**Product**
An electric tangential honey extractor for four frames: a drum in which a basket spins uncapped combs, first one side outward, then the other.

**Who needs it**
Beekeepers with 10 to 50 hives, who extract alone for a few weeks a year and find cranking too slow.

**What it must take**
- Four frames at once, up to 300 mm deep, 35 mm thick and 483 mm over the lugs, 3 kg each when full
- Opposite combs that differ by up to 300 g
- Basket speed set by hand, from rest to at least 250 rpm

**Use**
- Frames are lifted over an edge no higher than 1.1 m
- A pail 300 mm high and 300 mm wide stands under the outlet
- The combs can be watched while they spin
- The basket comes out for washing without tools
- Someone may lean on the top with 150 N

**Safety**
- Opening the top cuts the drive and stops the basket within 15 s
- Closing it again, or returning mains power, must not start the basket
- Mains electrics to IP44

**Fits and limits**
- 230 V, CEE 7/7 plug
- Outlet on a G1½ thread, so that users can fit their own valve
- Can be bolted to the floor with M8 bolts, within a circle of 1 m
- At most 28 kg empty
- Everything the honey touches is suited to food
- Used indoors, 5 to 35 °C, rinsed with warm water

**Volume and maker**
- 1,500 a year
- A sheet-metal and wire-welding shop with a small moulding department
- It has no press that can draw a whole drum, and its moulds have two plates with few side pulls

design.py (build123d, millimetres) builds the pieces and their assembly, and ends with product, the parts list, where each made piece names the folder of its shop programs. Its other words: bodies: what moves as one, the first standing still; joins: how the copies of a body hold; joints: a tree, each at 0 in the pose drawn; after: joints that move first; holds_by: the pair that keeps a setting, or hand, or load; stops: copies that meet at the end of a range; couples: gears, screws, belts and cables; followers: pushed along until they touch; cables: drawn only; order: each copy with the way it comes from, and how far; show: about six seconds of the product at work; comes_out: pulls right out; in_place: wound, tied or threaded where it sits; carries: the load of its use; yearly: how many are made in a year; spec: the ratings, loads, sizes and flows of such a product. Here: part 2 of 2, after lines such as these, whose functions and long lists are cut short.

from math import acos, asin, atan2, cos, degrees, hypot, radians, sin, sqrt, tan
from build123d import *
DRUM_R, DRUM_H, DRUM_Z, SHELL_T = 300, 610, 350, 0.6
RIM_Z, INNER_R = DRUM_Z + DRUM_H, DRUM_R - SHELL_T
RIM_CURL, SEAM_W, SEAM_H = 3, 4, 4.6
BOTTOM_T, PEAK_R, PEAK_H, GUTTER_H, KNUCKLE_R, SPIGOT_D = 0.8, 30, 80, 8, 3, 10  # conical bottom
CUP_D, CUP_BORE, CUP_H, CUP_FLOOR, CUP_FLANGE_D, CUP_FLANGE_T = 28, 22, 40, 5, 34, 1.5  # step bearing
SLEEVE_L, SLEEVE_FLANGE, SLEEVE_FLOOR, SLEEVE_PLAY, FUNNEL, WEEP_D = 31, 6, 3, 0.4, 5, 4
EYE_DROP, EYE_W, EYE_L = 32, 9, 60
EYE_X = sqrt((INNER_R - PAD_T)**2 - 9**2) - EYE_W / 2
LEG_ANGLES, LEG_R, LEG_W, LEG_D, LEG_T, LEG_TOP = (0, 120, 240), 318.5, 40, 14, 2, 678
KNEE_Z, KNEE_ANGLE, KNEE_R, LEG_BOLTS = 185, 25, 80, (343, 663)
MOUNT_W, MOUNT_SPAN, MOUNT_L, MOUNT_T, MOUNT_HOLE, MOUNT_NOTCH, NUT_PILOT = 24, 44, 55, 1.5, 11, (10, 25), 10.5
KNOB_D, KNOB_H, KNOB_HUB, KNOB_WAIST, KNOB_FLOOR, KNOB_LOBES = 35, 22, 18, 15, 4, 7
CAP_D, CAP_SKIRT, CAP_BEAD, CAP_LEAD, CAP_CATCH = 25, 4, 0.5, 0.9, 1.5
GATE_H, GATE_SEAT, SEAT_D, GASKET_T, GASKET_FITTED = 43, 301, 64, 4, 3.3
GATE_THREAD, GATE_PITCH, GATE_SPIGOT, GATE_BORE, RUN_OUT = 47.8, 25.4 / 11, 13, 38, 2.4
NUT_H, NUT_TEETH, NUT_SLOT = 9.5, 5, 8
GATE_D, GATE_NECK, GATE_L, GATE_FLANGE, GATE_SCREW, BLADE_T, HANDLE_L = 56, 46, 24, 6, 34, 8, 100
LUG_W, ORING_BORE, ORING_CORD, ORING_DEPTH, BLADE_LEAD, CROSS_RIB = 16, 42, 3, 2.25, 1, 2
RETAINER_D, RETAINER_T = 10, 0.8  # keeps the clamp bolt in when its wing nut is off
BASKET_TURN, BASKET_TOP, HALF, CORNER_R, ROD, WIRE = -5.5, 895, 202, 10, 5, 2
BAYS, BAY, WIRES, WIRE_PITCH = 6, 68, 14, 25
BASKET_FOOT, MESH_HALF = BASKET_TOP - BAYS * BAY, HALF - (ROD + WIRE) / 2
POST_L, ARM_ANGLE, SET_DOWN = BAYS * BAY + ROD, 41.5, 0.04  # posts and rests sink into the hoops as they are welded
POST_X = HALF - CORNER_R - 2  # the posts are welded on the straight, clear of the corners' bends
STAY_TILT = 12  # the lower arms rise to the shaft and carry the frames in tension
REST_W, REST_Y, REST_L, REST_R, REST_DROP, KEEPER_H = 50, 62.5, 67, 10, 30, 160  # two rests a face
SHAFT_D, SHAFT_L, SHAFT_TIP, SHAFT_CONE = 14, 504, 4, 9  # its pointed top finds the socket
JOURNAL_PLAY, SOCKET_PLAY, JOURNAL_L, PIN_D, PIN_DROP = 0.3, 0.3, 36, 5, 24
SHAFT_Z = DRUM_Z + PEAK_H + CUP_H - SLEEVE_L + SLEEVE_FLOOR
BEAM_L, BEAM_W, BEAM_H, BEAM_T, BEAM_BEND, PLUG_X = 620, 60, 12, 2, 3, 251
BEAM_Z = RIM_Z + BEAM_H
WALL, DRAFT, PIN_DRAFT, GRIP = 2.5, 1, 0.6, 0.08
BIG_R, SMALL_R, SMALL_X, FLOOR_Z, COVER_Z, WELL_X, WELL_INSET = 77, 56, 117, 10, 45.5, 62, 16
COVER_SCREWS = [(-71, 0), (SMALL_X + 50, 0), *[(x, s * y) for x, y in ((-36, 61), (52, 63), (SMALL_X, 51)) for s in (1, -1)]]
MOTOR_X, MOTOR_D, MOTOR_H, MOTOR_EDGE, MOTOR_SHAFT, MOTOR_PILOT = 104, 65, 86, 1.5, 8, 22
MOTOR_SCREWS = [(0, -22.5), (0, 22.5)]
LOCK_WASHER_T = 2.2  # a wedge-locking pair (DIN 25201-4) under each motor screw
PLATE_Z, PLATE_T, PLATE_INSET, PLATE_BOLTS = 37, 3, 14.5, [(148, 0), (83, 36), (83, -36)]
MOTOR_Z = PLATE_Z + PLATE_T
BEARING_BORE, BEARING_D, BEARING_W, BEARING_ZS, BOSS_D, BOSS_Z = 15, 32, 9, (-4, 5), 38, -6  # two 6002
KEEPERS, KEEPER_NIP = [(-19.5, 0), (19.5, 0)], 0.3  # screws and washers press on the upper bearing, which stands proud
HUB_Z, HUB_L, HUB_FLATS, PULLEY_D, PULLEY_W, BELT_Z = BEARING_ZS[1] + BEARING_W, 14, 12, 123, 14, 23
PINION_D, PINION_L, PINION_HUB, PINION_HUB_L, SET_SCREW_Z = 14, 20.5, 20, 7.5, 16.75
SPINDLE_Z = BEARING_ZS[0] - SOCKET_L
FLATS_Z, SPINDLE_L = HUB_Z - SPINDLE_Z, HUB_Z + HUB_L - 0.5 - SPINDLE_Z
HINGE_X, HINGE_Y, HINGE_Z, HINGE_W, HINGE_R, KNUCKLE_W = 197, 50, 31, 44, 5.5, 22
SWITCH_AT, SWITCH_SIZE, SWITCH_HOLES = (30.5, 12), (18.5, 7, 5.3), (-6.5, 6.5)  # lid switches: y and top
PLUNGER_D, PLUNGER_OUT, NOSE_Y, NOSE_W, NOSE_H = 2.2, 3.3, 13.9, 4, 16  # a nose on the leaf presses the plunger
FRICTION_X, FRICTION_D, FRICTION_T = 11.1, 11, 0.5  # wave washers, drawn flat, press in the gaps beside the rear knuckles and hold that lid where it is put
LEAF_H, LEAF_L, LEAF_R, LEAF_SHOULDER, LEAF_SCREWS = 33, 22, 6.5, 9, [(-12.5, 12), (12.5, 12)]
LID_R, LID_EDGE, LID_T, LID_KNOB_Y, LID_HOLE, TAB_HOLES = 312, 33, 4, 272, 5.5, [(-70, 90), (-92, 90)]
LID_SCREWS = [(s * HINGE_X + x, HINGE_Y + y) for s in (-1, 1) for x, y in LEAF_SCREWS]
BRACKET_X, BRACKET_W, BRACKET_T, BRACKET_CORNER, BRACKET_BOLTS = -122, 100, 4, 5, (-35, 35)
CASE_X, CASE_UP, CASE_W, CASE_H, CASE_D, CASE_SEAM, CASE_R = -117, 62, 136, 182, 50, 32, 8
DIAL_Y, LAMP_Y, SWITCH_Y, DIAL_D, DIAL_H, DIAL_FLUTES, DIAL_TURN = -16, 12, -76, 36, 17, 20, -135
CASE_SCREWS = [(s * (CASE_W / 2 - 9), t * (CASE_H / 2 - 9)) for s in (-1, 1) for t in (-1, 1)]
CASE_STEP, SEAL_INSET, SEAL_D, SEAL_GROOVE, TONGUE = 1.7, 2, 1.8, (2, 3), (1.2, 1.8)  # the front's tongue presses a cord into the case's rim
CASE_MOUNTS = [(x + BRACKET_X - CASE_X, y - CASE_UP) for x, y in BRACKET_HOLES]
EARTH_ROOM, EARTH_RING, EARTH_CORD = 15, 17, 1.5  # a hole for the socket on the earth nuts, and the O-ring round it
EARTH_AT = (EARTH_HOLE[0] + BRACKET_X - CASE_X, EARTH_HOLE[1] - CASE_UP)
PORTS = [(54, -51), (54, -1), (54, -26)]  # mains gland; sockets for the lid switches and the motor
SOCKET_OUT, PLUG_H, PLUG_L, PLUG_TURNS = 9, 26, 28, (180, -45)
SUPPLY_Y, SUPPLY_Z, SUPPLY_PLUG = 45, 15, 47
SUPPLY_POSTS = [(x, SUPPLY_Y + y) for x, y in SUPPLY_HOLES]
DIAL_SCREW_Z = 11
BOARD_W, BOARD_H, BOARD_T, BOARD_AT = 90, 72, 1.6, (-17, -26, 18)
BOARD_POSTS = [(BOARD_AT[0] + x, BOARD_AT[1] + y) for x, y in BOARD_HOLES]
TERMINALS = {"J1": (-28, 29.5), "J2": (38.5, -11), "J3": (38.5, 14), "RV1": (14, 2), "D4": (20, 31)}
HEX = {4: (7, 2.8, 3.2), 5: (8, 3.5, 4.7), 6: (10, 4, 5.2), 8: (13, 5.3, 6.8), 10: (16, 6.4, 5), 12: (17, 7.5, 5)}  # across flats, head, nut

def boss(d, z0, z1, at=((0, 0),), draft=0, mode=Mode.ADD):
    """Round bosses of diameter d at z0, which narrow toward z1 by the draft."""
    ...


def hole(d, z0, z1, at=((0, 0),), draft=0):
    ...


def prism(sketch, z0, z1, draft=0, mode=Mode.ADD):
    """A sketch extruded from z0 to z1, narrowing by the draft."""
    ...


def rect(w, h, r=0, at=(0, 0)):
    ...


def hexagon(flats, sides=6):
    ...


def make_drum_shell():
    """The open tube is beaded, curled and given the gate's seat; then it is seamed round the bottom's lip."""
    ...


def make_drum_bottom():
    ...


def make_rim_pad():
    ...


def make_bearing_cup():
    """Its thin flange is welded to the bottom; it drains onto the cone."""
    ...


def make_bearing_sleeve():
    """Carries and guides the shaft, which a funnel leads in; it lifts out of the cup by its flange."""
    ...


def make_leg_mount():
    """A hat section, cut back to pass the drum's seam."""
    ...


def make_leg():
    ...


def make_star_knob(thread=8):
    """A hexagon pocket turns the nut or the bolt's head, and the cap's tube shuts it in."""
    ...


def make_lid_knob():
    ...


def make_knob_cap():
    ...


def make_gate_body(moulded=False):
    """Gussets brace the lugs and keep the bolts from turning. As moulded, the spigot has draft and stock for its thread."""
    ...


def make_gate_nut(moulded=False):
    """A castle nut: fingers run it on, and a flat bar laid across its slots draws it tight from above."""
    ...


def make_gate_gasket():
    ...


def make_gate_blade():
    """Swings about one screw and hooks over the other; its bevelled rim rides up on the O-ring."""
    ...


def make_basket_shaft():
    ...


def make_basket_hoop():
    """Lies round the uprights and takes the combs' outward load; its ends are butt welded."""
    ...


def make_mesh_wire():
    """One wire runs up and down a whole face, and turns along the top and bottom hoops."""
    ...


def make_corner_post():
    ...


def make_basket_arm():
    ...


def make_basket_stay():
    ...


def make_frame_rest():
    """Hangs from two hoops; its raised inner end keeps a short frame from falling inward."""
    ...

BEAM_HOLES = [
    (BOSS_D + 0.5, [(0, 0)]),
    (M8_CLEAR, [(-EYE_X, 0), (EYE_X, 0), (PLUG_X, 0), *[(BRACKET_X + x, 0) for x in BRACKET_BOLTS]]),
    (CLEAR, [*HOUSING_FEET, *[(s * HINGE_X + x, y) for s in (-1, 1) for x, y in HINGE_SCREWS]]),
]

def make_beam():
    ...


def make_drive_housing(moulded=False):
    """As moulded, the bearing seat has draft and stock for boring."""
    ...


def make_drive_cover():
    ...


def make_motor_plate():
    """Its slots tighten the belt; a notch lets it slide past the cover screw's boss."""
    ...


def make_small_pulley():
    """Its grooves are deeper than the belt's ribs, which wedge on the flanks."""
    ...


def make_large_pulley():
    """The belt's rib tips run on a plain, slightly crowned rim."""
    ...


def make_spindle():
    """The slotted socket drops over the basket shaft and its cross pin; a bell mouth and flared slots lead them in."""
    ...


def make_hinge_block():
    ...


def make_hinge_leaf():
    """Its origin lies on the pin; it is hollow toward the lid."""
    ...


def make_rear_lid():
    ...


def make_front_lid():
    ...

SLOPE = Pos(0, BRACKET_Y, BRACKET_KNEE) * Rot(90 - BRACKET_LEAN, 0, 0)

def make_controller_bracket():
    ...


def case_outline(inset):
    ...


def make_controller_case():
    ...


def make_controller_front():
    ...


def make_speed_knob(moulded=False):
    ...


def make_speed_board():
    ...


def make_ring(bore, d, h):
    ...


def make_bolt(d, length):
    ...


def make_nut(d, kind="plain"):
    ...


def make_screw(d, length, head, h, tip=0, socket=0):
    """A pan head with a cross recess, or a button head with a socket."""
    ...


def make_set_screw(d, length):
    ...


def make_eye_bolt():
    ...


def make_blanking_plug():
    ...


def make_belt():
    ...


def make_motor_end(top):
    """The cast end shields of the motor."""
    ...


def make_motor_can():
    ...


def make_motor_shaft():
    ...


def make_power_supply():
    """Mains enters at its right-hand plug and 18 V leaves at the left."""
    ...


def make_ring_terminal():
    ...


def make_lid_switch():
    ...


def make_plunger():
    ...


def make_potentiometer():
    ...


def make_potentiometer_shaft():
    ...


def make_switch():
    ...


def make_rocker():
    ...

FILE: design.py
def make_lamp():
    with BuildPart() as p:
        boss(5, 0, 8.6)
        fillet(p.edges().sort_by(Axis.Z)[-1], 2.4)
        boss(5.8, 0, 1)
        prism(rect(3, 0.5), 0, -4)
    return p.part


def make_gland():
    with BuildPart() as p:
        prism(hexagon(15), 0, 3.5)
        boss(12, -8, 5.5)
        boss(16.8, 5.5, 17)
        boss(16.2, 17, 22, draft=22)
        hole(6.5, -8, 22)
    return p.part

def make_case_seal():
    with BuildPart() as p:
        path = case_outline(SEAL_INSET).wire()
        with BuildSketch(Plane(path @ 0, z_dir=path % 0)):
            Circle(SEAL_D / 2)
        sweep(path=path)
    return p.part


def make_lead_socket():
    with BuildPart() as p:
        prism(hexagon(15), 0, 3)
        boss(12, -8, SOCKET_OUT)
        for y in (-2.5, 2.5):
            prism(rect(2.8, 0.8, at=(0, y)), -8, -12)
    return p.part


def make_lead_plug():
    """Angled; its ring screws onto the socket."""
    with BuildPart() as p:
        boss(16, 3.5, 13)
        boss(13, 13, PLUG_H)
        with Locations(Pos(0, 0, PLUG_H - 6.5) * OUTWARD):
            boss(12, 0, PLUG_L, draft=3)
        hole(12, 0, SOCKET_OUT)
    return p.part


def make_mains_plug():
    """CEE 7/7, angled."""
    with BuildPart() as p:
        boss(36, 0, -17)
        boss(33, -17, -38, draft=22)
        prism(rect(12, 34, 3), -17, -27)
        prism(rect(40, 34), 0, -40, mode=Mode.INTERSECT)
        boss(4.8, 0, 19, [(-9.5, 0), (9.5, 0)])
        with Locations(Pos(0, 0, -30) * Rot(0, -90, 0)):
            boss(18, 0, 24, draft=6)
            boss(9, 24, 45)
            for i in range(5):
                boss(13 - i * 0.6, 25.5 + 4 * i, 28 + 4 * i)
    return p.part


def lid_angle(y, z, r):
    """How far a lid has turned when its face, r from the hinge pins, touches the point (y, z)."""
    y, z = y - HINGE_Y, z - BEAM_Z - HINGE_Z
    return degrees(atan2(z, y) + asin(r / hypot(y, z)))


DECK, BASKET = Pos(0, 0, BEAM_Z), Rot(0, 0, BASKET_TURN)
MOTOR = DECK * Pos(MOTOR_X, 0, MOTOR_Z)
CASE = DECK * Pos(CASE_X, 0, 0) * SLOPE * Pos(0, CASE_UP, 0)
LEADS = [CASE * Pos(*at) * Rot(0, 0, turn) for at, turn in zip(PORTS[1:], PLUG_TURNS)]
GATE = Plane((-GATE_SEAT - GASKET_FITTED, 0, DRUM_Z + GATE_H), (0, -1, 0), (-1, 0, 0)).location
CASE_EDGE = (CASE * Pos(0, CASE_H / 2 - 4, 3.5)).position
LID_SHUT = lid_angle(INNER_R + RIM_CURL, RIM_Z - RIM_CURL, LEAF_H + LID_T + RIM_CURL)
FRONT_OPEN = lid_angle(MOTOR_D / 2 - MOTOR_EDGE, BEAM_Z + MOTOR_Z + MOTOR_H - MOTOR_EDGE, LEAF_H - MOTOR_EDGE)
REAR_OPEN = lid_angle(CASE_EDGE.Y, CASE_EDGE.Z, LEAF_H - 3.5)
FRONT = DECK * Rot(0, 0, 180) * Pos(0, HINGE_Y, HINGE_Z) * Rot(FRONT_OPEN, 0, 0)
REAR = DECK * Pos(0, HINGE_Y, HINGE_Z) * Rot(LID_SHUT, 0, 0)
LID, FLIP, OUTWARD = Pos(0, -HINGE_Y, -LEAF_H - LID_T), Rot(180, 0, 0), Rot(0, 90, 0)
PLUG = REAR * LID * Pos(65, 205, LID_T + 17) * Rot(0, 0, -34) * Rot(-90, 0, 0)
PLUNGER_Z, PLUNGER_FREE = SWITCH_AT[1] - SWITCH_SIZE[2] / 2, SWITCH_AT[0] + SWITCH_SIZE[1] / 2 + PLUNGER_OUT
NOSE = Plane(REAR * Pos(0, -NOSE_Y, -LEAF_H) * Rot(90 - DRAFT, 0, 0)).offset(PLUNGER_D / 2)
PRESSED = PLUNGER_FREE - PLUNGER_D / 2 - NOSE.intersect(Axis((0, 0, BEAM_Z + PLUNGER_Z), (0, 1, 0))).Y  # by a shut lid
EARTH_TURN = Rot(0, 0, -45)
SWITCHES = [DECK * Pos(-HINGE_X, 0, 0) * Rot(0, 0, a) for a in (180, 0)]

if __name__ == "__main__":
    knob, cap, leg, mount, leaf, block = make_star_knob(), make_knob_cap(), make_leg(), make_leg_mount(), make_hinge_leaf(), make_hinge_block()
    hoop, wire, post, arm, stay, rest = make_basket_hoop(), make_mesh_wire(), make_corner_post(), make_basket_arm(), make_basket_stay(), make_frame_rest()
    washer5, washer8, wide_washer = make_ring(5.3, 10, 1), make_ring(8.4, 16, 1.6), make_ring(5.3, 15, 1.2)
    long_screw, screw, small_screw, tiny_screw, short_screw = (
        make_screw(d, length, 1.9 * d, 0.83 * d, 0.8 * d) for d, length in ((4.2, 19), (4.2, 16), (3.5, 13), (2.9, 13), (2.9, 9.5)))
    nut5, nut8, weld_nut = make_nut(5), make_nut(8), make_nut(8, "weld")
    bolts = [Rot(0, 0, a) * Pos(LEG_R, 0, z) for a in LEG_ANGLES for z in LEG_BOLTS]
    eyes = [Rot(0, 0, a) * Pos(0, 0, RIM_Z - EYE_DROP) for a in (0, 180)]
    beam_knobs = [DECK * Pos(x, 0, 0) * Rot(0, 0, 10) for x in (EYE_X, -EYE_X)]
    knobs = [*[at * OUTWARD for at in bolts], *beam_knobs]
    lid_knob = FRONT * LID * Pos(0, LID_KNOB_Y, LID_T) * Rot(0, 0, 90)
    lid_screws = [lid * LID * Pos(*at) * FLIP for lid in (FRONT, REAR) for at in LID_SCREWS]
    gate_screws = [GATE * Pos(x, 0, GATE_L) for x in (-GATE_SCREW, GATE_SCREW)]
    bracket_bolts = [DECK * Pos(BRACKET_X + x, 0, 0) for x in BRACKET_BOLTS]
    faces = [BASKET * Rot(0, 0, 90 * i) for i in range(4)]
    pinion = DECK * Pos(MOTOR_X, 0, BELT_Z - PULLEY_W / 2)
    dial, earth = CASE * Pos(0, DIAL_Y, CASE_D), CASE * Pos(*EARTH_AT)
    arms = ((faces[2], -ROD), (faces[0], ROD))  # one under its hoop, one over it
    stay_z, stay_k = BASKET_FOOT + HALF * tan(radians(STAY_TILT)), cos(radians(STAY_TILT))
    assembly = Compound(children=[
        Pos(0, 0, DRUM_Z) * make_drum_shell(),  # Drum shell-1
        Pos(0, 0, DRUM_Z) * make_drum_bottom(),  # Drum bottom-1
        Pos(0, 0, DRUM_Z + PEAK_H) * make_bearing_cup(),  # Bearing cup-1
        Pos(0, 0, DRUM_Z + PEAK_H + CUP_H - SLEEVE_L) * make_bearing_sleeve(),  # Bearing sleeve-1
        *[at * Pos(-LEG_T, 0, 0) * Rot(180 * i, 0, 0) * mount for i, at in enumerate(bolts)],  # Leg mount
        *[at * Pos(-LEG_T - MOUNT_T, 0, 0) * Rot(0, -90, 0) * weld_nut for at in bolts],  # Weld nut
        *[Rot(0, 0, a) * Pos(LEG_R, 0, 0) * leg for a in LEG_ANGLES],  # Leg
        *[at * knob for at in knobs],  # Star knob
        lid_knob * make_lid_knob(),  # Lid knob-1
        *[at * Pos(0, 0, KNOB_H - CAP_SKIRT) * cap for at in [*knobs, lid_knob]],  # Knob cap
        *[at * OUTWARD * Pos(0, 0, KNOB_FLOOR) * make_bolt(8, 20) for at in bolts],  # Leg bolt
        *[at * Pos(0, 0, EYE_DROP) * make_rim_pad() for at in eyes],  # Rim pad
        *[at * Pos(EYE_X, 0, 0) * make_eye_bolt() for at in eyes],  # Eye bolt

        *[at * Pos(EYE_X - EYE_W / 2, 0, 0) * Rot(0, -90, 0) * make_screw(8, 20, 14, 4.4, socket=5) for at in eyes],  # Eye screw
        *[at * Pos(DRUM_R, 0, 0) * OUTWARD * washer8 for at in eyes],  # Washer M8
        *[at * Pos(0, 0, BRACKET_T) * washer8 for at in bracket_bolts],  # Washer M8
        *[at * Pos(DRUM_R + 1.6, 0, 0) * OUTWARD * nut8 for at in eyes],  # Nut M8
        *[at * Pos(0, 0, KNOB_FLOOR) * nut8 for at in beam_knobs],  # Nut M8
        GATE * make_gate_body(),  # Gate body-1
        GATE * Pos(0, 0, -(GASKET_FITTED + GASKET_T) / 2) * make_gate_gasket(),  # Gate gasket-1
        GATE * Pos(0, 0, -GASKET_FITTED - SHELL_T) * FLIP * make_gate_nut(),  # Gate nut-1
        GATE * Pos(0, 0, GATE_L - ORING_DEPTH + ORING_CORD / 2) * Torus((ORING_BORE + ORING_CORD) / 2, ORING_CORD / 2),  # O-ring-1
        GATE * Pos(0, 0, GATE_L) * make_gate_blade(),  # Gate blade-1
        *[at * Pos(0, 0, -GATE_FLANGE) * FLIP * make_bolt(6, 25) for at in gate_screws],  # Gate bolt
        gate_screws[1] * Pos(0, 0, -RETAINER_T - 0.3) * make_ring(5.92, RETAINER_D, RETAINER_T),  # Bolt retainer-1
        gate_screws[0] * Pos(0, 0, BLADE_T) * make_ring(6.4, 12, 1.6),  # Washer M6-1
        gate_screws[0] * Pos(0, 0, BLADE_T + 1.6) * make_nut(6, "lock"),  # Lock nut-1
        gate_screws[1] * Pos(0, 0, BLADE_T) * Rot(0, 0, 110) * make_nut(6, "wing"),  # Wing nut-1
        BASKET * Pos(0, 0, SHAFT_Z) * make_basket_shaft(),  # Basket shaft-1
        BASKET * Pos(0, 10, SHAFT_Z + SHAFT_L - PIN_DROP) * Rot(90, 0, 0) * make_ring(0, PIN_D, 20),  # Drive pin-1
        *[faces[i % 4] * Pos(0, 0, BASKET_FOOT + i * BAY) * hoop for i in range(BAYS + 1)],  # Basket hoop
        *[at * Pos(MESH_HALF, 0, BASKET_FOOT) * wire for at in faces],  # Mesh wire
        *[at * Pos(x, HALF - ROD + SET_DOWN, BASKET_FOOT - ROD / 2) * post for at in faces[::2] for x in (-POST_X, POST_X)],  # Corner post
        *[at * Pos(0, 0, BASKET_TOP + dz) * arm for at, dz in arms],  # Basket arm
        *[at * Pos(0, 0, stay_z + dz / stay_k) * Rot(0, -STAY_TILT, 0) * stay for at, dz in arms],  # Basket stay
        *[at * Pos(HALF + ROD - SET_DOWN, y, BASKET_FOOT - REST_DROP) * rest for at in faces for y in (-REST_Y, REST_Y)],  # Frame rest
        DECK * make_beam(),  # Beam-1
        DECK * Pos(PLUG_X, 0, 0) * make_blanking_plug(),  # Blanking plug-1
        DECK * make_drive_housing(),  # Drive housing-1
        DECK * make_drive_cover(),  # Drive cover-1
        *[DECK * Pos(0, 0, z) * make_ring(20.6, BEARING_D, BEARING_W) for z in BEARING_ZS],  # Bearing outer ring
        *[DECK * Pos(0, 0, z) * make_ring(BEARING_BORE, 20.4, BEARING_W) for z in BEARING_ZS],  # Bearing inner ring
        *[DECK * Pos(*at, HUB_Z) * make_ring(3.2, 9, 0.8) for at in KEEPERS],  # Bearing washer
        *[DECK * Pos(*at, HUB_Z + 0.8) * short_screw for at in KEEPERS],  # Bearing screw
        DECK * BASKET * Pos(0, 0, SPINDLE_Z) * make_spindle(),  # Spindle-1
        DECK * BASKET * Pos(0, 0, HUB_Z) * make_large_pulley(),  # Large pulley-1
        DECK * Pos(0, 0, HUB_Z + HUB_L) * make_ring(6.4, 18, 1.6),  # Pulley washer-1
        DECK * Pos(0, 0, HUB_Z + HUB_L + 1.6) * make_bolt(6, 12),  # Pulley bolt-1
        DECK * Pos(0, 0, BELT_Z) * make_belt(),  # Belt-1
        pinion * make_small_pulley(),  # Small pulley-1
        pinion * Pos(9, 0, SET_SCREW_Z) * OUTWARD * make_set_screw(4, 6),  # Set screw-1
        DECK * Pos(0, 0, PLATE_Z) * make_motor_plate(),  # Motor plate-1
        MOTOR * make_motor_can(),  # Motor-1
        MOTOR * make_motor_end(False),  # Motor flange-1
        MOTOR * Pos(0, 0, MOTOR_H - 8) * Rot(0, 0, 60) * make_motor_end(True),  # Motor cap-1
        MOTOR * make_motor_shaft(),  # Motor shaft-1
        *[MOTOR * Pos(*at, -PLATE_T) * FLIP * make_ring(5.4, 9, LOCK_WASHER_T) for at in MOTOR_SCREWS],  # Motor lock washer
        *[MOTOR * Pos(*at, -PLATE_T - LOCK_WASHER_T) * FLIP * make_screw(5, 12, 9.5, 3.7) for at in MOTOR_SCREWS],  # Motor screw
        *[DECK * Pos(*at, FLOOR_Z) * FLIP * make_bolt(5, 40) for at in PLATE_BOLTS],  # Plate bolt
        *[DECK * Pos(*at, MOTOR_Z) * washer5 for at in PLATE_BOLTS],  # Washer M5
        *[DECK * Pos(*at, MOTOR_Z + 1) * make_nut(5, "lock") for at in PLATE_BOLTS],  # Plate nut
        *[DECK * Pos(*at, COVER_Z + WALL) * small_screw for at in COVER_SCREWS],  # Cover screw
        *[DECK * Pos(*at, -BEAM_T) * FLIP * screw for at in BEAM_HOLES[2][1]],  # Beam screw
        *[DECK * Pos(x, 0, 0) * block for x in (-HINGE_X, HINGE_X)],  # Hinge block
        *[lid * Pos(x, 0, 0) * leaf for lid, s in ((FRONT, -1), (REAR, 1)) for x in (-s * HINGE_X, s * HINGE_X)],  # Hinge leaf
        *[DECK * Pos(x - 20, y, HINGE_Z) * OUTWARD * make_ring(0, PIN_D, 40) for y in (-HINGE_Y, HINGE_Y) for x in (-HINGE_X, HINGE_X)],  # Hinge pin
        *[REAR * Pos(x + s * FRICTION_X - FRICTION_T / 2, 0, 0) * OUTWARD * make_ring(5.3, FRICTION_D, FRICTION_T) for x in (-HINGE_X, HINGE_X) for s in (-1, 1)],  # Friction washer
        *[at * Pos(0, *SWITCH_AT) * make_lid_switch() for at in SWITCHES],  # Lid switch
        *[at * Pos(0, PLUNGER_FREE - dy, PLUNGER_Z) * Rot(-90, 0, 0) * make_plunger() for at, dy in zip(SWITCHES, (0, PRESSED))],  # Plunger
        *[at * Pos(x, SWITCH_AT[0], SWITCH_AT[1] - SWITCH_SIZE[2]) * FLIP * tiny_screw for at in SWITCHES for x in SWITCH_HOLES],  # Switch screw
        FRONT * LID * make_front_lid(),  # Front lid-1
        REAR * LID * make_rear_lid(),  # Rear lid-1
        *[at * wide_washer for at in lid_screws],  # Lid washer
        *[at * Pos(0, 0, 1.2) * long_screw for at in lid_screws],  # Lid screw
        lid_knob * Pos(0, 0, -LID_T - 1) * washer5,  # Washer M5-4
        lid_knob * Pos(0, 0, KNOB_FLOOR) * nut5,  # Nut M5-1
        lid_knob * Pos(0, 0, -LID_T - 1) * FLIP * make_screw(5, 16, 9.5, 3.7),  # Knob screw-1
        DECK * Pos(BRACKET_X, 0, 0) * make_controller_bracket(),  # Controller bracket-1
        *[at * Pos(0, 0, -BEAM_T) * FLIP * make_bolt(8, 16) for at in bracket_bolts],  # Bracket bolt
        *[at * Pos(0, 0, BRACKET_T + 1.6) * make_nut(8, "dome") for at in bracket_bolts],  # Dome nut
        *[CASE * Pos(*at, -BRACKET_T) * FLIP * screw for at in CASE_MOUNTS],  # Bracket screw
        CASE * make_controller_case(),  # Controller case-1
        CASE * make_controller_front(),  # Controller front-1
        *[CASE * Pos(*at, CASE_SEAM - 3) * FLIP * small_screw for at in CASE_SCREWS],  # Case screw
        CASE * Pos(0, 0, CASE_SEAM - SEAL_GROOVE[1] + SEAL_D / 2) * make_case_seal(),  # Case seal-1
        CASE * Pos(*PORTS[0]) * FLIP * Rot(0, 0, 90) * make_gland(),  # Cable gland-1
        *[CASE * Pos(*at) * FLIP * Rot(0, 0, 90) * make_lead_socket() for at in PORTS[1:]],  # Lead socket
        *[at * FLIP * make_lead_plug() for at in LEADS],  # Lead plug
        *[CASE * Pos(*at, WALL) * Rot(0, 0, 90) * make_nut(12) for at in PORTS],  # Gland nut
        earth * Pos(0, 0, EARTH_CORD / 4) * Torus((EARTH_RING + EARTH_CORD) / 2, EARTH_CORD / 2),  # Earth seal-1
        earth * Pos(0, 0, -BRACKET_T - 0.8) * make_ring(4.3, 8, 0.8),  # Earth washer-1
        earth * Pos(0, 0, -BRACKET_T - 0.8) * FLIP * make_bolt(4, 16),  # Earth stud-1
        *[earth * Pos(0, 0, z) * make_nut(4) for z in (0, HEX[4][2] + 0.8)],  # Earth nut
        earth * Pos(0, 0, HEX[4][2]) * EARTH_TURN * make_ring_terminal(),  # Ring terminal-1
        CASE * Pos(0, SUPPLY_Y, SUPPLY_Z) * make_power_supply(),  # Power supply-1
        CASE * Pos(*BOARD_AT) * make_speed_board(),  # Speed board-1
        *[CASE * Pos(*at, BOARD_AT[2] + BOARD_T) * tiny_screw for at in BOARD_POSTS],  # Board screw
        *[CASE * Pos(*at, SUPPLY_Z + BOARD_T) * tiny_screw for at in SUPPLY_POSTS],  # Board screw
        dial * Pos(0, 0, -WALL) * make_potentiometer(),  # Potentiometer-1
        dial * Pos(0, 0, -WALL) * Rot(0, 0, DIAL_TURN) * make_potentiometer_shaft(),  # Potentiometer shaft-1
        dial * make_nut(10),  # Potentiometer nut-1
        dial * Pos(0, 0, 1) * Rot(0, 0, DIAL_TURN) * make_speed_knob(),  # Speed knob-1
        dial * Rot(0, 0, DIAL_TURN) * Pos(1.5 + 8, 0, 1 + DIAL_SCREW_Z) * OUTWARD * make_set_screw(3, 8),  # Dial screw-1
        CASE * Pos(0, SWITCH_Y, CASE_D) * make_switch(),  # Mains switch-1
        CASE * Pos(0, SWITCH_Y, CASE_D) * Rot(-10, 0, 0) * make_rocker(),  # Rocker-1
        CASE * Pos(0, LAMP_Y, CASE_D - WALL - 4) * make_lamp(),  # Lamp-1
        PLUG * make_mains_plug(),  # Mains plug-1
    ])


def made(material, finish, *names, **more):
    return {n: {"folder": n.lower().replace(" ", "_"), "material": material, "finish": finish, **more} for n in names}


def bought(unit, finish, *names, **more):
    return {n: {"bought": unit, "finish": finish, **more} for n in names}


def thread(male, d, pitch, z0, z1, at=(0, 0)):
    return {"male": male, "d": d, "pitch": pitch, "from": [*at, z0], "to": [*at, z1]}


def copies(name, first, last=None):
    return [f"{name}-{i}" for i in range(first, (last or first) + 1)]


def point(place, *xyz):
    return [round(v, 3) for v in (place * Pos(*xyz)).position]


def way(place, *xyz):
    return [round(v, 6) for v in (place * Pos(*xyz)).position - place.position]


def put(names, direction=(0, 0, 1), travel=60, **more):
    return {"put": names.split(", ") if isinstance(names, str) else names, "from": list(direction), "travel": travel, **more}


def unit(name, steps, direction=(0, 0, 1), travel=60):
    """Built aside, then put in as one."""
    return [{"group": name, "steps": steps}, put("@" + name, direction, travel)]


def knob_unit(knob, insert, cap, direction):
    return unit(f"knob {cap}", [put(knob), put(insert, direction), put(f"Knob cap-{cap}", direction)], direction)


def lid_steps(lid, place, i, direction, *washers):
    """Two leaves go on their pins, and the lid is screwed to them from below."""
    down = way(place, 0, 0, -1)
    return [
        put(copies("Hinge leaf", i, i + 1), direction), *washers,
        put(f"Hinge pin-{i}", (-1, 0, 0), 45), put(f"Hinge pin-{i + 1}", (1, 0, 0), 45),
        put(lid, down), *[put(copies(n, 2 * i - 1, 2 * i + 2), down, 25) for n in ("Lid washer", "Lid screw")]]


def cable(d, finish, *through):
    return {"d": d, "finish": finish, "through": [[body, point(place, *at), way(place, *to)] for body, place, at, to in through]}


def core(finish, *through, d=2):
    """A wire inside the controller."""
    return cable(d, finish + " plastic", *[("frame", CASE, at, to) for at, to in through])


def terminal(name, dx=0, dy=0):
    return (BOARD_AT[0] + TERMINALS[name][0] + dx, BOARD_AT[1] + TERMINALS[name][1] + dy, BOARD_AT[2] + BOARD_T), (0, 0, -1)


def supply(side, y):
    return (side * SUPPLY_PLUG, SUPPLY_Y + y, SUPPLY_Z + 10), (0, 0, -1)


def from_port(i):
    return (*PORTS[i], 12 if i else 8), (0, 0, 1)


def to_plug(place):
    return "frame", place, (PLUG_L, 0, 6.5 - PLUG_H), (-1, 0, 0)


STAINLESS, PAINT, BLACK, DOWN = "stainless steel", "black paint", "#1c1d20 plastic", (0, 0, -1)
OUT, FACE, BACK = way(GATE, 0, 0, 1), way(CASE, 0, 0, 1), way(CASE, 0, 0, -1)
UPRIGHTS = copies("Mesh wire", 1, 4) + copies("Corner post", 1, 4)
HOOPS, RESTS = copies("Basket hoop", 1, BAYS + 1), copies("Frame rest", 1, 8)
RADIAL = [way(Rot(0, 0, a), 1, 0, 0) for a in LEG_ANGLES for z in LEG_BOLTS]
KNOBS = [*copies("Star knob", 1, 8), "Lid knob-1"]
MOTOR_PARTS = ["Motor-1", "Motor flange-1", "Motor cap-1", "Motor shaft-1"]
MOTOR_UNIT = "brushed DC motor 18 V 80 W 2800 rpm, 65 mm, with 8 mm D shaft"
COIL = [("rear lid", REAR * LID * Pos(-62, 155, LID_T + 4 + 0.9 * k) * Rot(0, 0, 90 * k), (84 - 1.7 * k - 17 * (k % 2), 0, 0), (0, 1, 0)) for k in range(1, 18)]
SWITCH_TABS = [((0, SWITCH_Y + y, CASE_D - 24), (0, 0, 1)) for y in (-3.5, 3.5)]
EARTH_LUG = point(Pos(*EARTH_AT) * EARTH_TURN, 0, 10, HEX[4][2] + 3.5)
COMB_NEWTONS = 470  # a full comb of 3 kg at the top speed of 280 rpm, which the board holds
BLADE_SWING = 339.7  # until the back of the handle meets the clamp screw

product = {
    "name": "Electric four-frame honey extractor",
    "yearly": 1500,
    "pieces": {
        **made("stainless steel 304", "polished stainless steel", "Drum shell", set=True),
        **made("stainless steel 304", "polished stainless steel", "Drum bottom"),
        **made("stainless steel 304", STAINLESS, "Bearing cup", "Leg mount", "Rim pad", "Basket shaft"),
        **made("stainless steel 304", STAINLESS, "Basket hoop", "Mesh wire", "Corner post", "Basket arm", "Basket stay", "Frame rest"),
        **made("stainless steel 304", STAINLESS, "Spindle", threads=[thread(False, 6, 1, SPINDLE_L, SPINDLE_L - 14)]),
        **made("PA6", "white plastic", "Bearing sleeve"),
        **made("steel DC01", PAINT, "Leg"),
        **made("structural steel S355", PAINT, "Beam"),
        **made("mild steel S235", PAINT, "Controller bracket"),
        **made("mild steel S235", "zinc steel", "Motor plate"),
        **made("free-cutting steel 11SMnPb30", "zinc steel", "Small pulley"),
        **made("PA6", BLACK, "Star knob", "Lid knob", "Knob cap"),
        **made("PBT-GF30", BLACK, "Drive housing"),  # it doesn't swell, so the bearings stay tight

        **made("PA6-GF30", BLACK, "Drive cover", "Large pulley", "Hinge block", "Hinge leaf"),
        # the gate and the sleeve are of unfilled food-contact grades; the gate's threads are cut, not moulded
        **made("PP", "#4a545e plastic", "Gate body", threads=[thread(True, GATE_THREAD, GATE_PITCH, -GATE_SPIGOT, -RUN_OUT)]),
        **made("PP", "#4a545e plastic", "Gate nut", threads=[thread(False, GATE_THREAD, GATE_PITCH, 0, NUT_H)]),
        **made("acetal (POM)", "white plastic", "Gate blade"),
        **made("silicone", "white rubber", "Gate gasket"),
        **made("acrylic", "clear", "Front lid", "Rear lid"),
        **made("ABS V0", "#25272b plastic", "Controller case", "Controller front"),
        **made("ABS", "#9aa5ae plastic", "Speed knob", threads=[{"male": False, "d": 3, "pitch": 0.5, "from": [1.6, 0, DIAL_SCREW_Z], "to": [DIAL_D / 2 - 2, 0, DIAL_SCREW_Z]}]),
        **made("FR4", "green plastic", "Speed board"),
        # Set, dial and eye screws, pulley and bracket bolts carry a locking patch
        **{n: {"bought": size, "finish": STAINLESS, "material": "stainless steel 304"} for n, size in {
            "Leg bolt": "ISO4017 M8x20", "Eye screw": "ISO7380 M8x20", "Washer M8": "ISO7089 M8", "Nut M8": "ISO4032 M8",
            "Gate bolt": "ISO4017 M6x25", "Washer M6": "ISO7089 M6", "Lock nut": "ISO7040 M6", "Wing nut": "DIN315 M6",
            "Pulley bolt": "ISO4017 M6x12", "Set screw": "ISO4026 M4x6", "Motor screw": "ISO7045 M5x12",
            "Plate bolt": "ISO4017 M5x40", "Washer M5": "ISO7089 M5", "Plate nut": "ISO7040 M5", "Nut M5": "ISO4032 M5", "Knob screw": "ISO7045 M5x16",
            "Bracket bolt": "ISO4017 M8x16", "Dome nut": "DIN1587 M8", "Potentiometer nut": "ISO4035 M10x0.75",
            "Cover screw": "TAPPING 3.5x13", "Case screw": "TAPPING 3.5x13", "Beam screw": "TAPPING 4.2x16", "Bracket screw": "TAPPING 4.2x16",
            "Lid screw": "TAPPING 4.2x19", "Board screw": "TAPPING 2.9x13", "Switch screw": "TAPPING 2.9x13", "Bearing screw": "TAPPING 2.9x9.5",
            "Dial screw": "ISO4026 M3x8", "Earth stud": "ISO4017 M4x16", "Earth nut": "ISO4032 M4"}.items()},
        **bought("grooved pin ISO 8740 5x20 A1", STAINLESS, "Drive pin", material="stainless steel 303"),
        **bought("weld nut DIN 929 M8 A2", STAINLESS, "Weld nut", material="stainless steel 304", threads=[thread(False, 8, 1.25, -0.9, 6.5)]),
        **bought("eye bolt DIN 444 M8x60 A2", STAINLESS, "Eye bolt", material="stainless steel 304", threads=[thread(True, 8, 1.25, EYE_L, EYE_L - 22)]),
        **bought("wide washer DIN 9021 5.3 A2", STAINLESS, "Lid washer", material="stainless steel 304"),
        **bought("wide washer DIN 9021 6.4", "zinc steel", "Pulley washer", material="mild steel S235"),
        **bought("wide washer DIN 9021 3.2", "zinc steel", "Bearing washer", material="mild steel S235"),
        **bought("wedge lock washer pair DIN 25201-4 M5, 5.4 x 9 x 2.2, A4", STAINLESS, "Motor lock washer", material="stainless steel 316"),
        **bought("serrated washer DIN 6798 4.3", "zinc steel", "Earth washer", material="spring steel"),
        **bought("ring terminal M4, crimped on the earth cores", "tin", "Ring terminal", material="copper"),
        **bought("gland lock nut M12x1.5", BLACK, "Gland nut", material="PA6", threads=[thread(False, 12, 1.5, 0, HEX[12][2])]),
        **bought("BEARING 6002", STAINLESS, "Bearing outer ring", "Bearing inner ring", material="stainless steel 420"),  # S6002-2RS with food grease; the balls that join the rings and carry the spindle are left out
        **bought("push-on retaining clip for M6, 10 x 0.8", "white plastic", "Bolt retainer", material="PA6"),
        **bought("ORING 42x3", "black rubber", "O-ring", material="silicone"),
        **bought("ribbed belt 6 PH 457", "black rubber", "Belt", material="rubber EPDM"),
        **bought("centre-grooved pin ISO 8742 5x40 A1", STAINLESS, "Hinge pin", material="stainless steel 303"),
        **bought("wave washer DIN 137 B M5, 5.3 x 11 x 0.5, free height 1.4, A2", STAINLESS, "Friction washer", material="stainless spring steel 301"),
        **bought("blanking plug 9 mm", BLACK, "Blanking plug", material="LDPE"),
        **bought(MOTOR_UNIT, PAINT, "Motor", grams=1100),
        **bought(MOTOR_UNIT, "aluminium", "Motor cap", grams=70),
        **bought(MOTOR_UNIT, "aluminium", "Motor flange", grams=70, threads=[thread(False, 5, 0.8, 0, 8, at) for at in MOTOR_SCREWS]),
        **bought(MOTOR_UNIT, "steel", "Motor shaft", grams=12),
        **bought("sealed long-stroke micro switch 30 V 0.1 A with lead, normally open, closes at 0.8 of 3.2 mm", BLACK, "Lid switch", "Plunger", material="PBT-GF30"),
        **bought("GLAND M12", BLACK, "Cable gland"),
        # the two sockets are keyed differently
        **bought("sealed panel socket M12, 2 poles, 12 A, IP67", "nickel", "Lead socket", material="brass C360", grams=9, threads=[thread(True, 12, 1.5, 0, -8), thread(True, 12, 1, SOCKET_OUT, 3)]),
        **bought("sealed angled plug M12, 2 poles, 12 A, IP67, on its lead", BLACK, "Lead plug", material="PA6", grams=12, threads=[thread(False, 12, 1, 3.5, SOCKET_OUT)]),
        **bought("EPDM sponge sealing cord 1.8 mm, cut to length", "black rubber", "Case seal", material="foam"),
        **bought("ORING 17x1.5", "black rubber", "Earth seal", material="rubber EPDM"),
        **bought("LED 5", "#7f9a8c plastic", "Lamp"),
        **bought("open-frame power supply 4 x 2 inch, 230 V to 18 V 140 W, isolated, with mains fuse and current limit", "aluminium", "Power supply", grams=200),
        **bought("sealed potentiometer 10k, 24 mm, 6 mm D shaft, IP65", "zinc steel", "Potentiometer", grams=14, threads=[thread(True, 10, 0.75, 0, 9)]),
        **bought("sealed potentiometer 10k, 24 mm, 6 mm D shaft, IP65", "aluminium", "Potentiometer shaft", grams=2),
        **bought("sealed round rocker switch 20 mm, 250 V 6 A, IP65", BLACK, "Mains switch", "Rocker", material="PA6", grams=3),
        **bought("mains plug CEE 7/7 250 V 16 A on its cord", BLACK, "Mains plug", material="PVC", grams=50),
    },
    "bodies": {
        "frame": ["Drum shell-1"],
        "basket": ["Basket shaft-1", "Drive pin-1", *HOOPS, *UPRIGHTS, *copies("Basket arm", 1, 2), *copies("Basket stay", 1, 2), *RESTS, "Spindle-1",
                   *copies("Bearing inner ring", 1, 2), "Large pulley-1", "Pulley washer-1", "Pulley bolt-1"],
        "rotor": ["Motor shaft-1", "Small pulley-1", "Set screw-1"],
        "front lid": ["Front lid-1", *copies("Hinge leaf", 1, 2), *copies("Hinge pin", 1, 2), *copies("Lid washer", 1, 4), *copies("Lid screw", 1, 4),
                      "Lid knob-1", "Knob cap-9", "Nut M5-1", "Washer M5-4", "Knob screw-1"],
        "rear lid": ["Rear lid-1", *copies("Hinge leaf", 3, 4), *copies("Hinge pin", 3, 4), *copies("Lid washer", 5, 8), *copies("Lid screw", 5, 8), "Mains plug-1"],
        "blade": ["Gate blade-1"],
        "wing nut": ["Wing nut-1"],
        "front plunger": ["Plunger-1"],
        "rear plunger": ["Plunger-2"],
        "dial": ["Speed knob-1", "Dial screw-1", "Potentiometer shaft-1"],
        "rocker": ["Rocker-1"],
    },
    "joins": [
        # TIG welds at bottom, cup and shaft, spot welds at mounts and pads, projection welds at the nuts, resistance welds at the basket's crossings
        *[[n, "Drum shell-1", "weld"] for n in ["Drum bottom-1", *copies("Leg mount", 1, 6), *copies("Rim pad", 1, 2)]],
        ["Bearing cup-1", "Drum bottom-1", "weld"],
        *[[f"Weld nut-{i}", f"Leg mount-{i}", "weld"] for i in range(1, 7)],
        *[[hoop, upright, "weld"] for hoop in HOOPS for upright in UPRIGHTS],  # each hoop is also butt welded to itself
        *[[arm, n, "weld"] for name, hoop in (("Basket stay", HOOPS[0]), ("Basket arm", HOOPS[-1])) for arm in copies(name, 1, 2) for n in ("Basket shaft-1", hoop)],
        *[[n, hoop, "weld"] for n in RESTS for hoop in HOOPS[:2]],
        *[[a, b, "press"] for a, b in [
            ("Drive pin-1", "Basket shaft-1"), *zip(copies("Hinge pin", 1, 4), copies("Hinge leaf", 1, 4)),
            *[(n, "Drive housing-1") for n in copies("Bearing outer ring", 1, 2)], *[(n, "Spindle-1") for n in copies("Bearing inner ring", 1, 2)]]],
        *[[a, b, "snap"] for a, b in [
            *zip(copies("Knob cap", 1, 9), KNOBS), ("Blanking plug-1", "Beam-1"), ("Mains switch-1", "Controller front-1")]],
        ["Bolt retainer-1", "Gate bolt-2", "clamp"],
        ["Lamp-1", "Controller front-1", "glue"],
        ["Mains plug-1", "Rear lid-1", "rests"],
    ],
    "joints": [
        {"name": "motor", "type": "hinge", "on": "frame", "moves": "rotor", "at": point(MOTOR, 0, 0, 0), "axis": [0, 0, 1]},
        {"name": "basket", "type": "hinge", "on": "frame", "moves": "basket", "at": [0, 0, BEAM_Z], "axis": [0, 0, 1]},
        {"name": "front lid", "type": "hinge", "on": "frame", "moves": "front lid", "at": point(FRONT, 0, 0, 0), "axis": [1, 0, 0], "range": [0, FRONT_OPEN - LID_SHUT], "holds_by": "hand"},
        {"name": "rear lid", "type": "hinge", "on": "frame", "moves": "rear lid", "at": point(REAR, 0, 0, 0), "axis": [1, 0, 0], "range": [0, REAR_OPEN - LID_SHUT], "holds_by": ["Friction washer-1", "Hinge leaf-3"]},
        {"name": "wing nut", "type": "screw", "on": "frame", "moves": "wing nut", "at": point(GATE, GATE_SCREW, 0, GATE_L), "axis": OUT, "pitch": 1, "range": [0, 360 * (25 - GATE_FLANGE - BLADE_T)], "comes_out": True},
        {"name": "gate", "type": "hinge", "on": "frame", "moves": "blade", "at": point(GATE, -GATE_SCREW, 0, GATE_L), "axis": OUT, "range": [0, BLADE_SWING],
         "after": {"wing nut": 360}, "holds_by": ["Gate blade-1", "Washer M6-1"]},
        {"name": "speed", "type": "hinge", "on": "frame", "moves": "dial", "at": point(CASE, 0, DIAL_Y, CASE_D), "axis": FACE, "range": [0, 270], "holds_by": ["Potentiometer shaft-1", "Potentiometer-1"]},
        {"name": "switch", "type": "hinge", "on": "frame", "moves": "rocker", "at": point(CASE, 0, SWITCH_Y, CASE_D), "axis": [1, 0, 0], "range": [0, 20], "holds_by": ["Rocker-1", "Mains switch-1"]},
        *[{"name": name, "type": "slide", "on": "frame", "moves": name, "at": point(at, 0, SWITCH_AT[0], PLUNGER_Z), "axis": way(at, 0, -1, 0), "range": [-pressed, 3.2 - pressed]}
          for name, at, pressed in zip(("front plunger", "rear plunger"), SWITCHES, (0, PRESSED))],
    ],
    "followers": [{"joint": "front plunger", "between": ["Plunger-1", "Hinge leaf-1"], "toward": -1}, {"joint": "rear plunger", "between": ["Plunger-2", "Hinge leaf-3"], "toward": -1}],
    "stops": [
        {"joint": "front lid", "at": 0, "between": ["Front lid-1", "Motor cap-1"]},
        {"joint": "front lid", "at": FRONT_OPEN - LID_SHUT, "between": ["Front lid-1", "Drum shell-1"]},
        {"joint": "rear lid", "at": 0, "between": ["Rear lid-1", "Drum shell-1"]},
        {"joint": "rear lid", "at": REAR_OPEN - LID_SHUT, "between": ["Rear lid-1", "Controller case-1"]},
        *[{"joint": "gate", "at": at, "between": ["Gate blade-1", "Gate bolt-2"]} for at in (0, BLADE_SWING)],
    ],
    "couples": [{"follows": "basket", "drive": "motor", "between": ["Large pulley-1", "Small pulley-1"], "belt": "Belt-1"}],
    "cables": [
        cable(6.5, "black rubber", ("rear lid", PLUG, (-45, 0, -30), (-1, 0, 0)), *COIL, *[("frame", CASE, (*PORTS[0], z), (0, 0, 1)) for z in (-24, 8)]),
        cable(6, "black rubber", ("frame", MOTOR * Rot(0, 0, 200), (MOTOR_D / 2 + 3, 0, 14), (1, 0, 0)), ("frame", DECK, (34, 8, 74), (-1, 0.8, 0.2)),
              ("frame", DECK, (-8, 40, 72), (-1, 0.5, 0)), to_plug(LEADS[1])),
        cable(3, "black rubber", *[("frame", SWITCHES[1], (0, s * (SWITCH_AT[0] - SWITCH_SIZE[1] / 2), PLUNGER_Z), (0, 1, 0)) for s in (-1, 1)]),
        # the lid lead starts at the front switch, passes under the rear one and sweeps out below the block's heel
        cable(3, "black rubber", ("frame", SWITCHES[1], (3.5, SWITCH_SIZE[1] / 2 - SWITCH_AT[0], PLUNGER_Z), (0, 1, 0)),
              ("frame", SWITCHES[1], (3.5, 21, 2), (0, 1, 0)), ("frame", SWITCHES[1], (19.5, 37, 2), (1, 0, 0)),
              ("frame", DECK, (-160, 41, 10), (1, 0.4, 1)), ("frame", DECK, (-145, 58, 65), (0.2, 0.3, 1)), to_plug(LEADS[0])),
        core("brown", from_port(0), ((20, SWITCH_Y - 4, 16), (-1, 0, 0)), SWITCH_TABS[0]),
        core("brown", (SWITCH_TABS[1][0], DOWN), ((44, -60, 26), (0, 1, 0.2)), ((44, 10, 32), (0, 1, 0)), supply(1, -6)),
        core("blue", from_port(0), ((59, -30, 32), (0, 1, 0)), ((59, 20, 32), (0, 1, 0)), supply(1, 0)),
        core("green-yellow", from_port(0), (EARTH_LUG, DOWN)),
        core("green-yellow", (EARTH_LUG, (0, 0, 1)), ((50, 20, 30), (0, 1, 0.3)), supply(1, 6)),
        *[core(colour, (supply(-1, 2 * dx)[0], (0, 0, 1)), ((dx - 47, 14, 34), (0.3, -1, 0)), terminal("J1", dx)) for colour, dx in (("red", 2.5), ("black", -2.5))],
        *[core(colour, from_port(i), terminal(name, 0, dy)) for i, name in ((2, "J2"), (1, "J3")) for colour, dy in (("red", 2.5), ("black", -2.5))],
        *[core("white", ((x, DIAL_Y - 18, CASE_D - WALL - 3), (0, -1, 0)), terminal("RV1", x / 2), d=1.2) for x in (-5, 0, 5)],
        *[core("white", ((x, LAMP_Y, CASE_D - WALL - 8), DOWN), terminal("D4", x), d=1.2) for x in (-1.25, 1.25)],
    ],
    "order": [
        put("Drum bottom-1"), put("Bearing cup-1"), put("Drum shell-1", travel=100),
        *[step for i, out in enumerate(RADIAL, 1) for step in unit(f"mount {i}", [put(f"Leg mount-{i}"), put(f"Weld nut-{i}", [-v for v in out], 25)], out)],
        put("Rim pad-1", (-1, 0, 0)), put("Rim pad-2", (1, 0, 0)),
        *[put(f"Leg-{i + 1}", RADIAL[2 * i]) for i in range(3)],
        *[step for i, out in enumerate(RADIAL, 1) for step in knob_unit(f"Star knob-{i}", f"Leg bolt-{i}", i, out)],
        put("Bearing sleeve-1"),
        *unit("gate", [
            put("Gate body-1"), put("Gate bolt-1, Gate bolt-2", (1, 0, 0)), put("Bolt retainer-1", OUT), put("O-ring-1", OUT), put("Gate blade-1", OUT),
            put("Washer M6-1", OUT), put("Lock nut-1", OUT), put("Wing nut-1", OUT), put("Gate gasket-1", (1, 0, 0))], OUT),
        put("Gate nut-1", (1, 0, 0), NUT_H + 0.5),
        *unit("basket", [
            put("Basket shaft-1"), put("Basket stay-1", DOWN, 110), put(HOOPS[0], travel=480), put("Basket stay-2", travel=480), put(RESTS, DOWN, 200),
            put(UPRIGHTS), *[put(n, travel=450) for n in HOOPS[1:-1]], put("Basket arm-1"), put(HOOPS[-1]), put("Basket arm-2"),
            put("Drive pin-1", way(BASKET, 0, 1, 0), 25)], travel=540),
        *[step for i, s in ((1, 1), (2, -1)) for step in (
            *[put(n, (-s, 0, 0), 30) for n in (f"Eye bolt-{i}", f"Eye screw-{i}")],
            put(f"Washer M8-{i}", (s, 0, 0)), put(f"Nut M8-{i}", (s, 0, 0)))],
        *unit("beam", [
            put("Beam-1"), put("Blanking plug-1"),
            *unit("drive", [
                put("Drive housing-1"),  # the bearings are pressed on the spindle by their inner rings, then into the housing by their outer rings
                *unit("spindle", [put("Spindle-1"), *[put(f"Bearing outer ring-{i}, Bearing inner ring-{i}") for i in (1, 2)]], travel=110),
                put(copies("Bearing washer", 1, 2)), put(copies("Bearing screw", 1, 2)),
                put("Large pulley-1"), put("Pulley washer-1"), put("Pulley bolt-1"), put(copies("Plate bolt", 1, 3), DOWN),
                *unit("motor", [put(MOTOR_PARTS), put("Motor plate-1", DOWN), *[put(copies(n, 1, 2), DOWN) for n in ("Motor lock washer", "Motor screw")],
                                put("Small pulley-1", DOWN), put("Set screw-1", (1, 0, 0), 15)]),
                {"put": ["Belt-1"], "in_place": "wound"},  # endless: laid over both pulleys with the plate slid in, then tightened
                put(copies("Washer M5", 1, 3), travel=20), put(copies("Plate nut", 1, 3), travel=20),
                put("Drive cover-1", travel=120), put(copies("Cover screw", 1, 8))], travel=70),
            put(copies("Beam screw", 1, 4), DOWN),
            *unit("switches", [put("Hinge block-1"), *[put(f"Lid switch-{i}, Plunger-{i}", DOWN) for i in (1, 2)], put(copies("Switch screw", 1, 4), DOWN)], (-1, 0, 0)),
            put("Hinge block-2"), put(copies("Beam screw", 5, 12), DOWN),
            *unit("controller", [
                put("Controller case-1"), put("Cable gland-1, Lead socket-1, Lead socket-2", BACK), put(copies("Gland nut", 1, 3), FACE), put("Earth seal-1", BACK),
                *unit("bracket", [put("Controller bracket-1"), put("Earth washer-1", BACK), put("Earth stud-1", BACK), put("Earth nut-1", FACE)], BACK),
                put(copies("Bracket screw", 1, 4), BACK), put("Ring terminal-1", FACE), put("Earth nut-2", FACE),
                put("Power supply-1, Speed board-1", FACE), put(copies("Board screw", 1, 8), FACE), put("Case seal-1", FACE),
                *unit("front", [
                    put("Controller front-1"), put("Lamp-1", BACK), put("Mains switch-1, Rocker-1", FACE), put("Potentiometer-1, Potentiometer shaft-1", BACK),
                    put("Potentiometer nut-1", FACE), put("Speed knob-1", FACE), put("Dial screw-1", way(CASE * Rot(0, 0, DIAL_TURN), 1, 0, 0), 20)], FACE),
                put(copies("Case screw", 1, 4), BACK)], (0, 1, 0), 120),
            put(copies("Bracket bolt", 1, 2), DOWN), put("Washer M8-3, Washer M8-4", travel=12), put(copies("Dome nut", 1, 2), travel=12), put(copies("Lead plug", 1, 2), BACK, 12),
            *lid_steps("Rear lid-1", REAR, 3, (0, 1, 0), put(copies("Friction washer", 1, 4))), *lid_steps("Front lid-1", FRONT, 1, (0, -1, 0)),
            put("Washer M5-4", way(FRONT, 0, 0, -1)), put("Knob screw-1", way(FRONT, 0, 0, -1)),
            *knob_unit("Lid knob-1", "Nut M5-1", 9, way(FRONT, 0, 0, 1))], travel=80),
        *[step for i in (7, 8) for step in knob_unit(f"Star knob-{i}", f"Nut M8-{i - 4}", i, (0, 0, 1))],
        put("Mains plug-1"),
    ],
    "show": [
        {"move": {"front lid": FRONT_OPEN - LID_SHUT, "wing nut": 360}, "seconds": 1.3},
        {"move": {"gate": 75, "speed": 270}, "seconds": 0.7},
        {"move": {"switch": 20}, "light": True, "seconds": 0.3},
        {"move": {"speed": 100, "motor": 1500}, "seconds": 1},
        {"move": {"motor": 10500}, "seconds": 3, "steady": True},
    ],
    "carries": [{"on": RESTS, "newtons": 120}],
    "spec": {
        "volts": 230, "watts": 120, "ip": 44, "grams": 24500, "mates": [["Gate body-1", "G1 1/2"]],
        "flows": [{"of": "honey", "bar": 0.02, "in": point(GATE, 0, 0, 2 - GATE_SPIGOT), "out": point(GATE, 0, 0, GATE_L - 2),
                   "open": {"wing nut": 360, "gate": 75}, "bore": 36}],
        "work": [{"drive": "motor", "by": "motor", "out": "basket", "newtons": 2000, "rated": 270}],
        "loads": [{"joint": "basket", "newton_metres": 3.8}, {"on": "Basket shaft-1", "newtons": 56, "way": [1, 0, 0]}, {"on": "Motor cap-1", "newtons": 150, "way": DOWN},
                  *[{"on": f"Mesh wire-{i + 1}", "newtons": COMB_NEWTONS, "way": way(BASKET * Rot(0, 0, 90 * i), 1, 0, 0)} for i in range(4)]],
    },
}
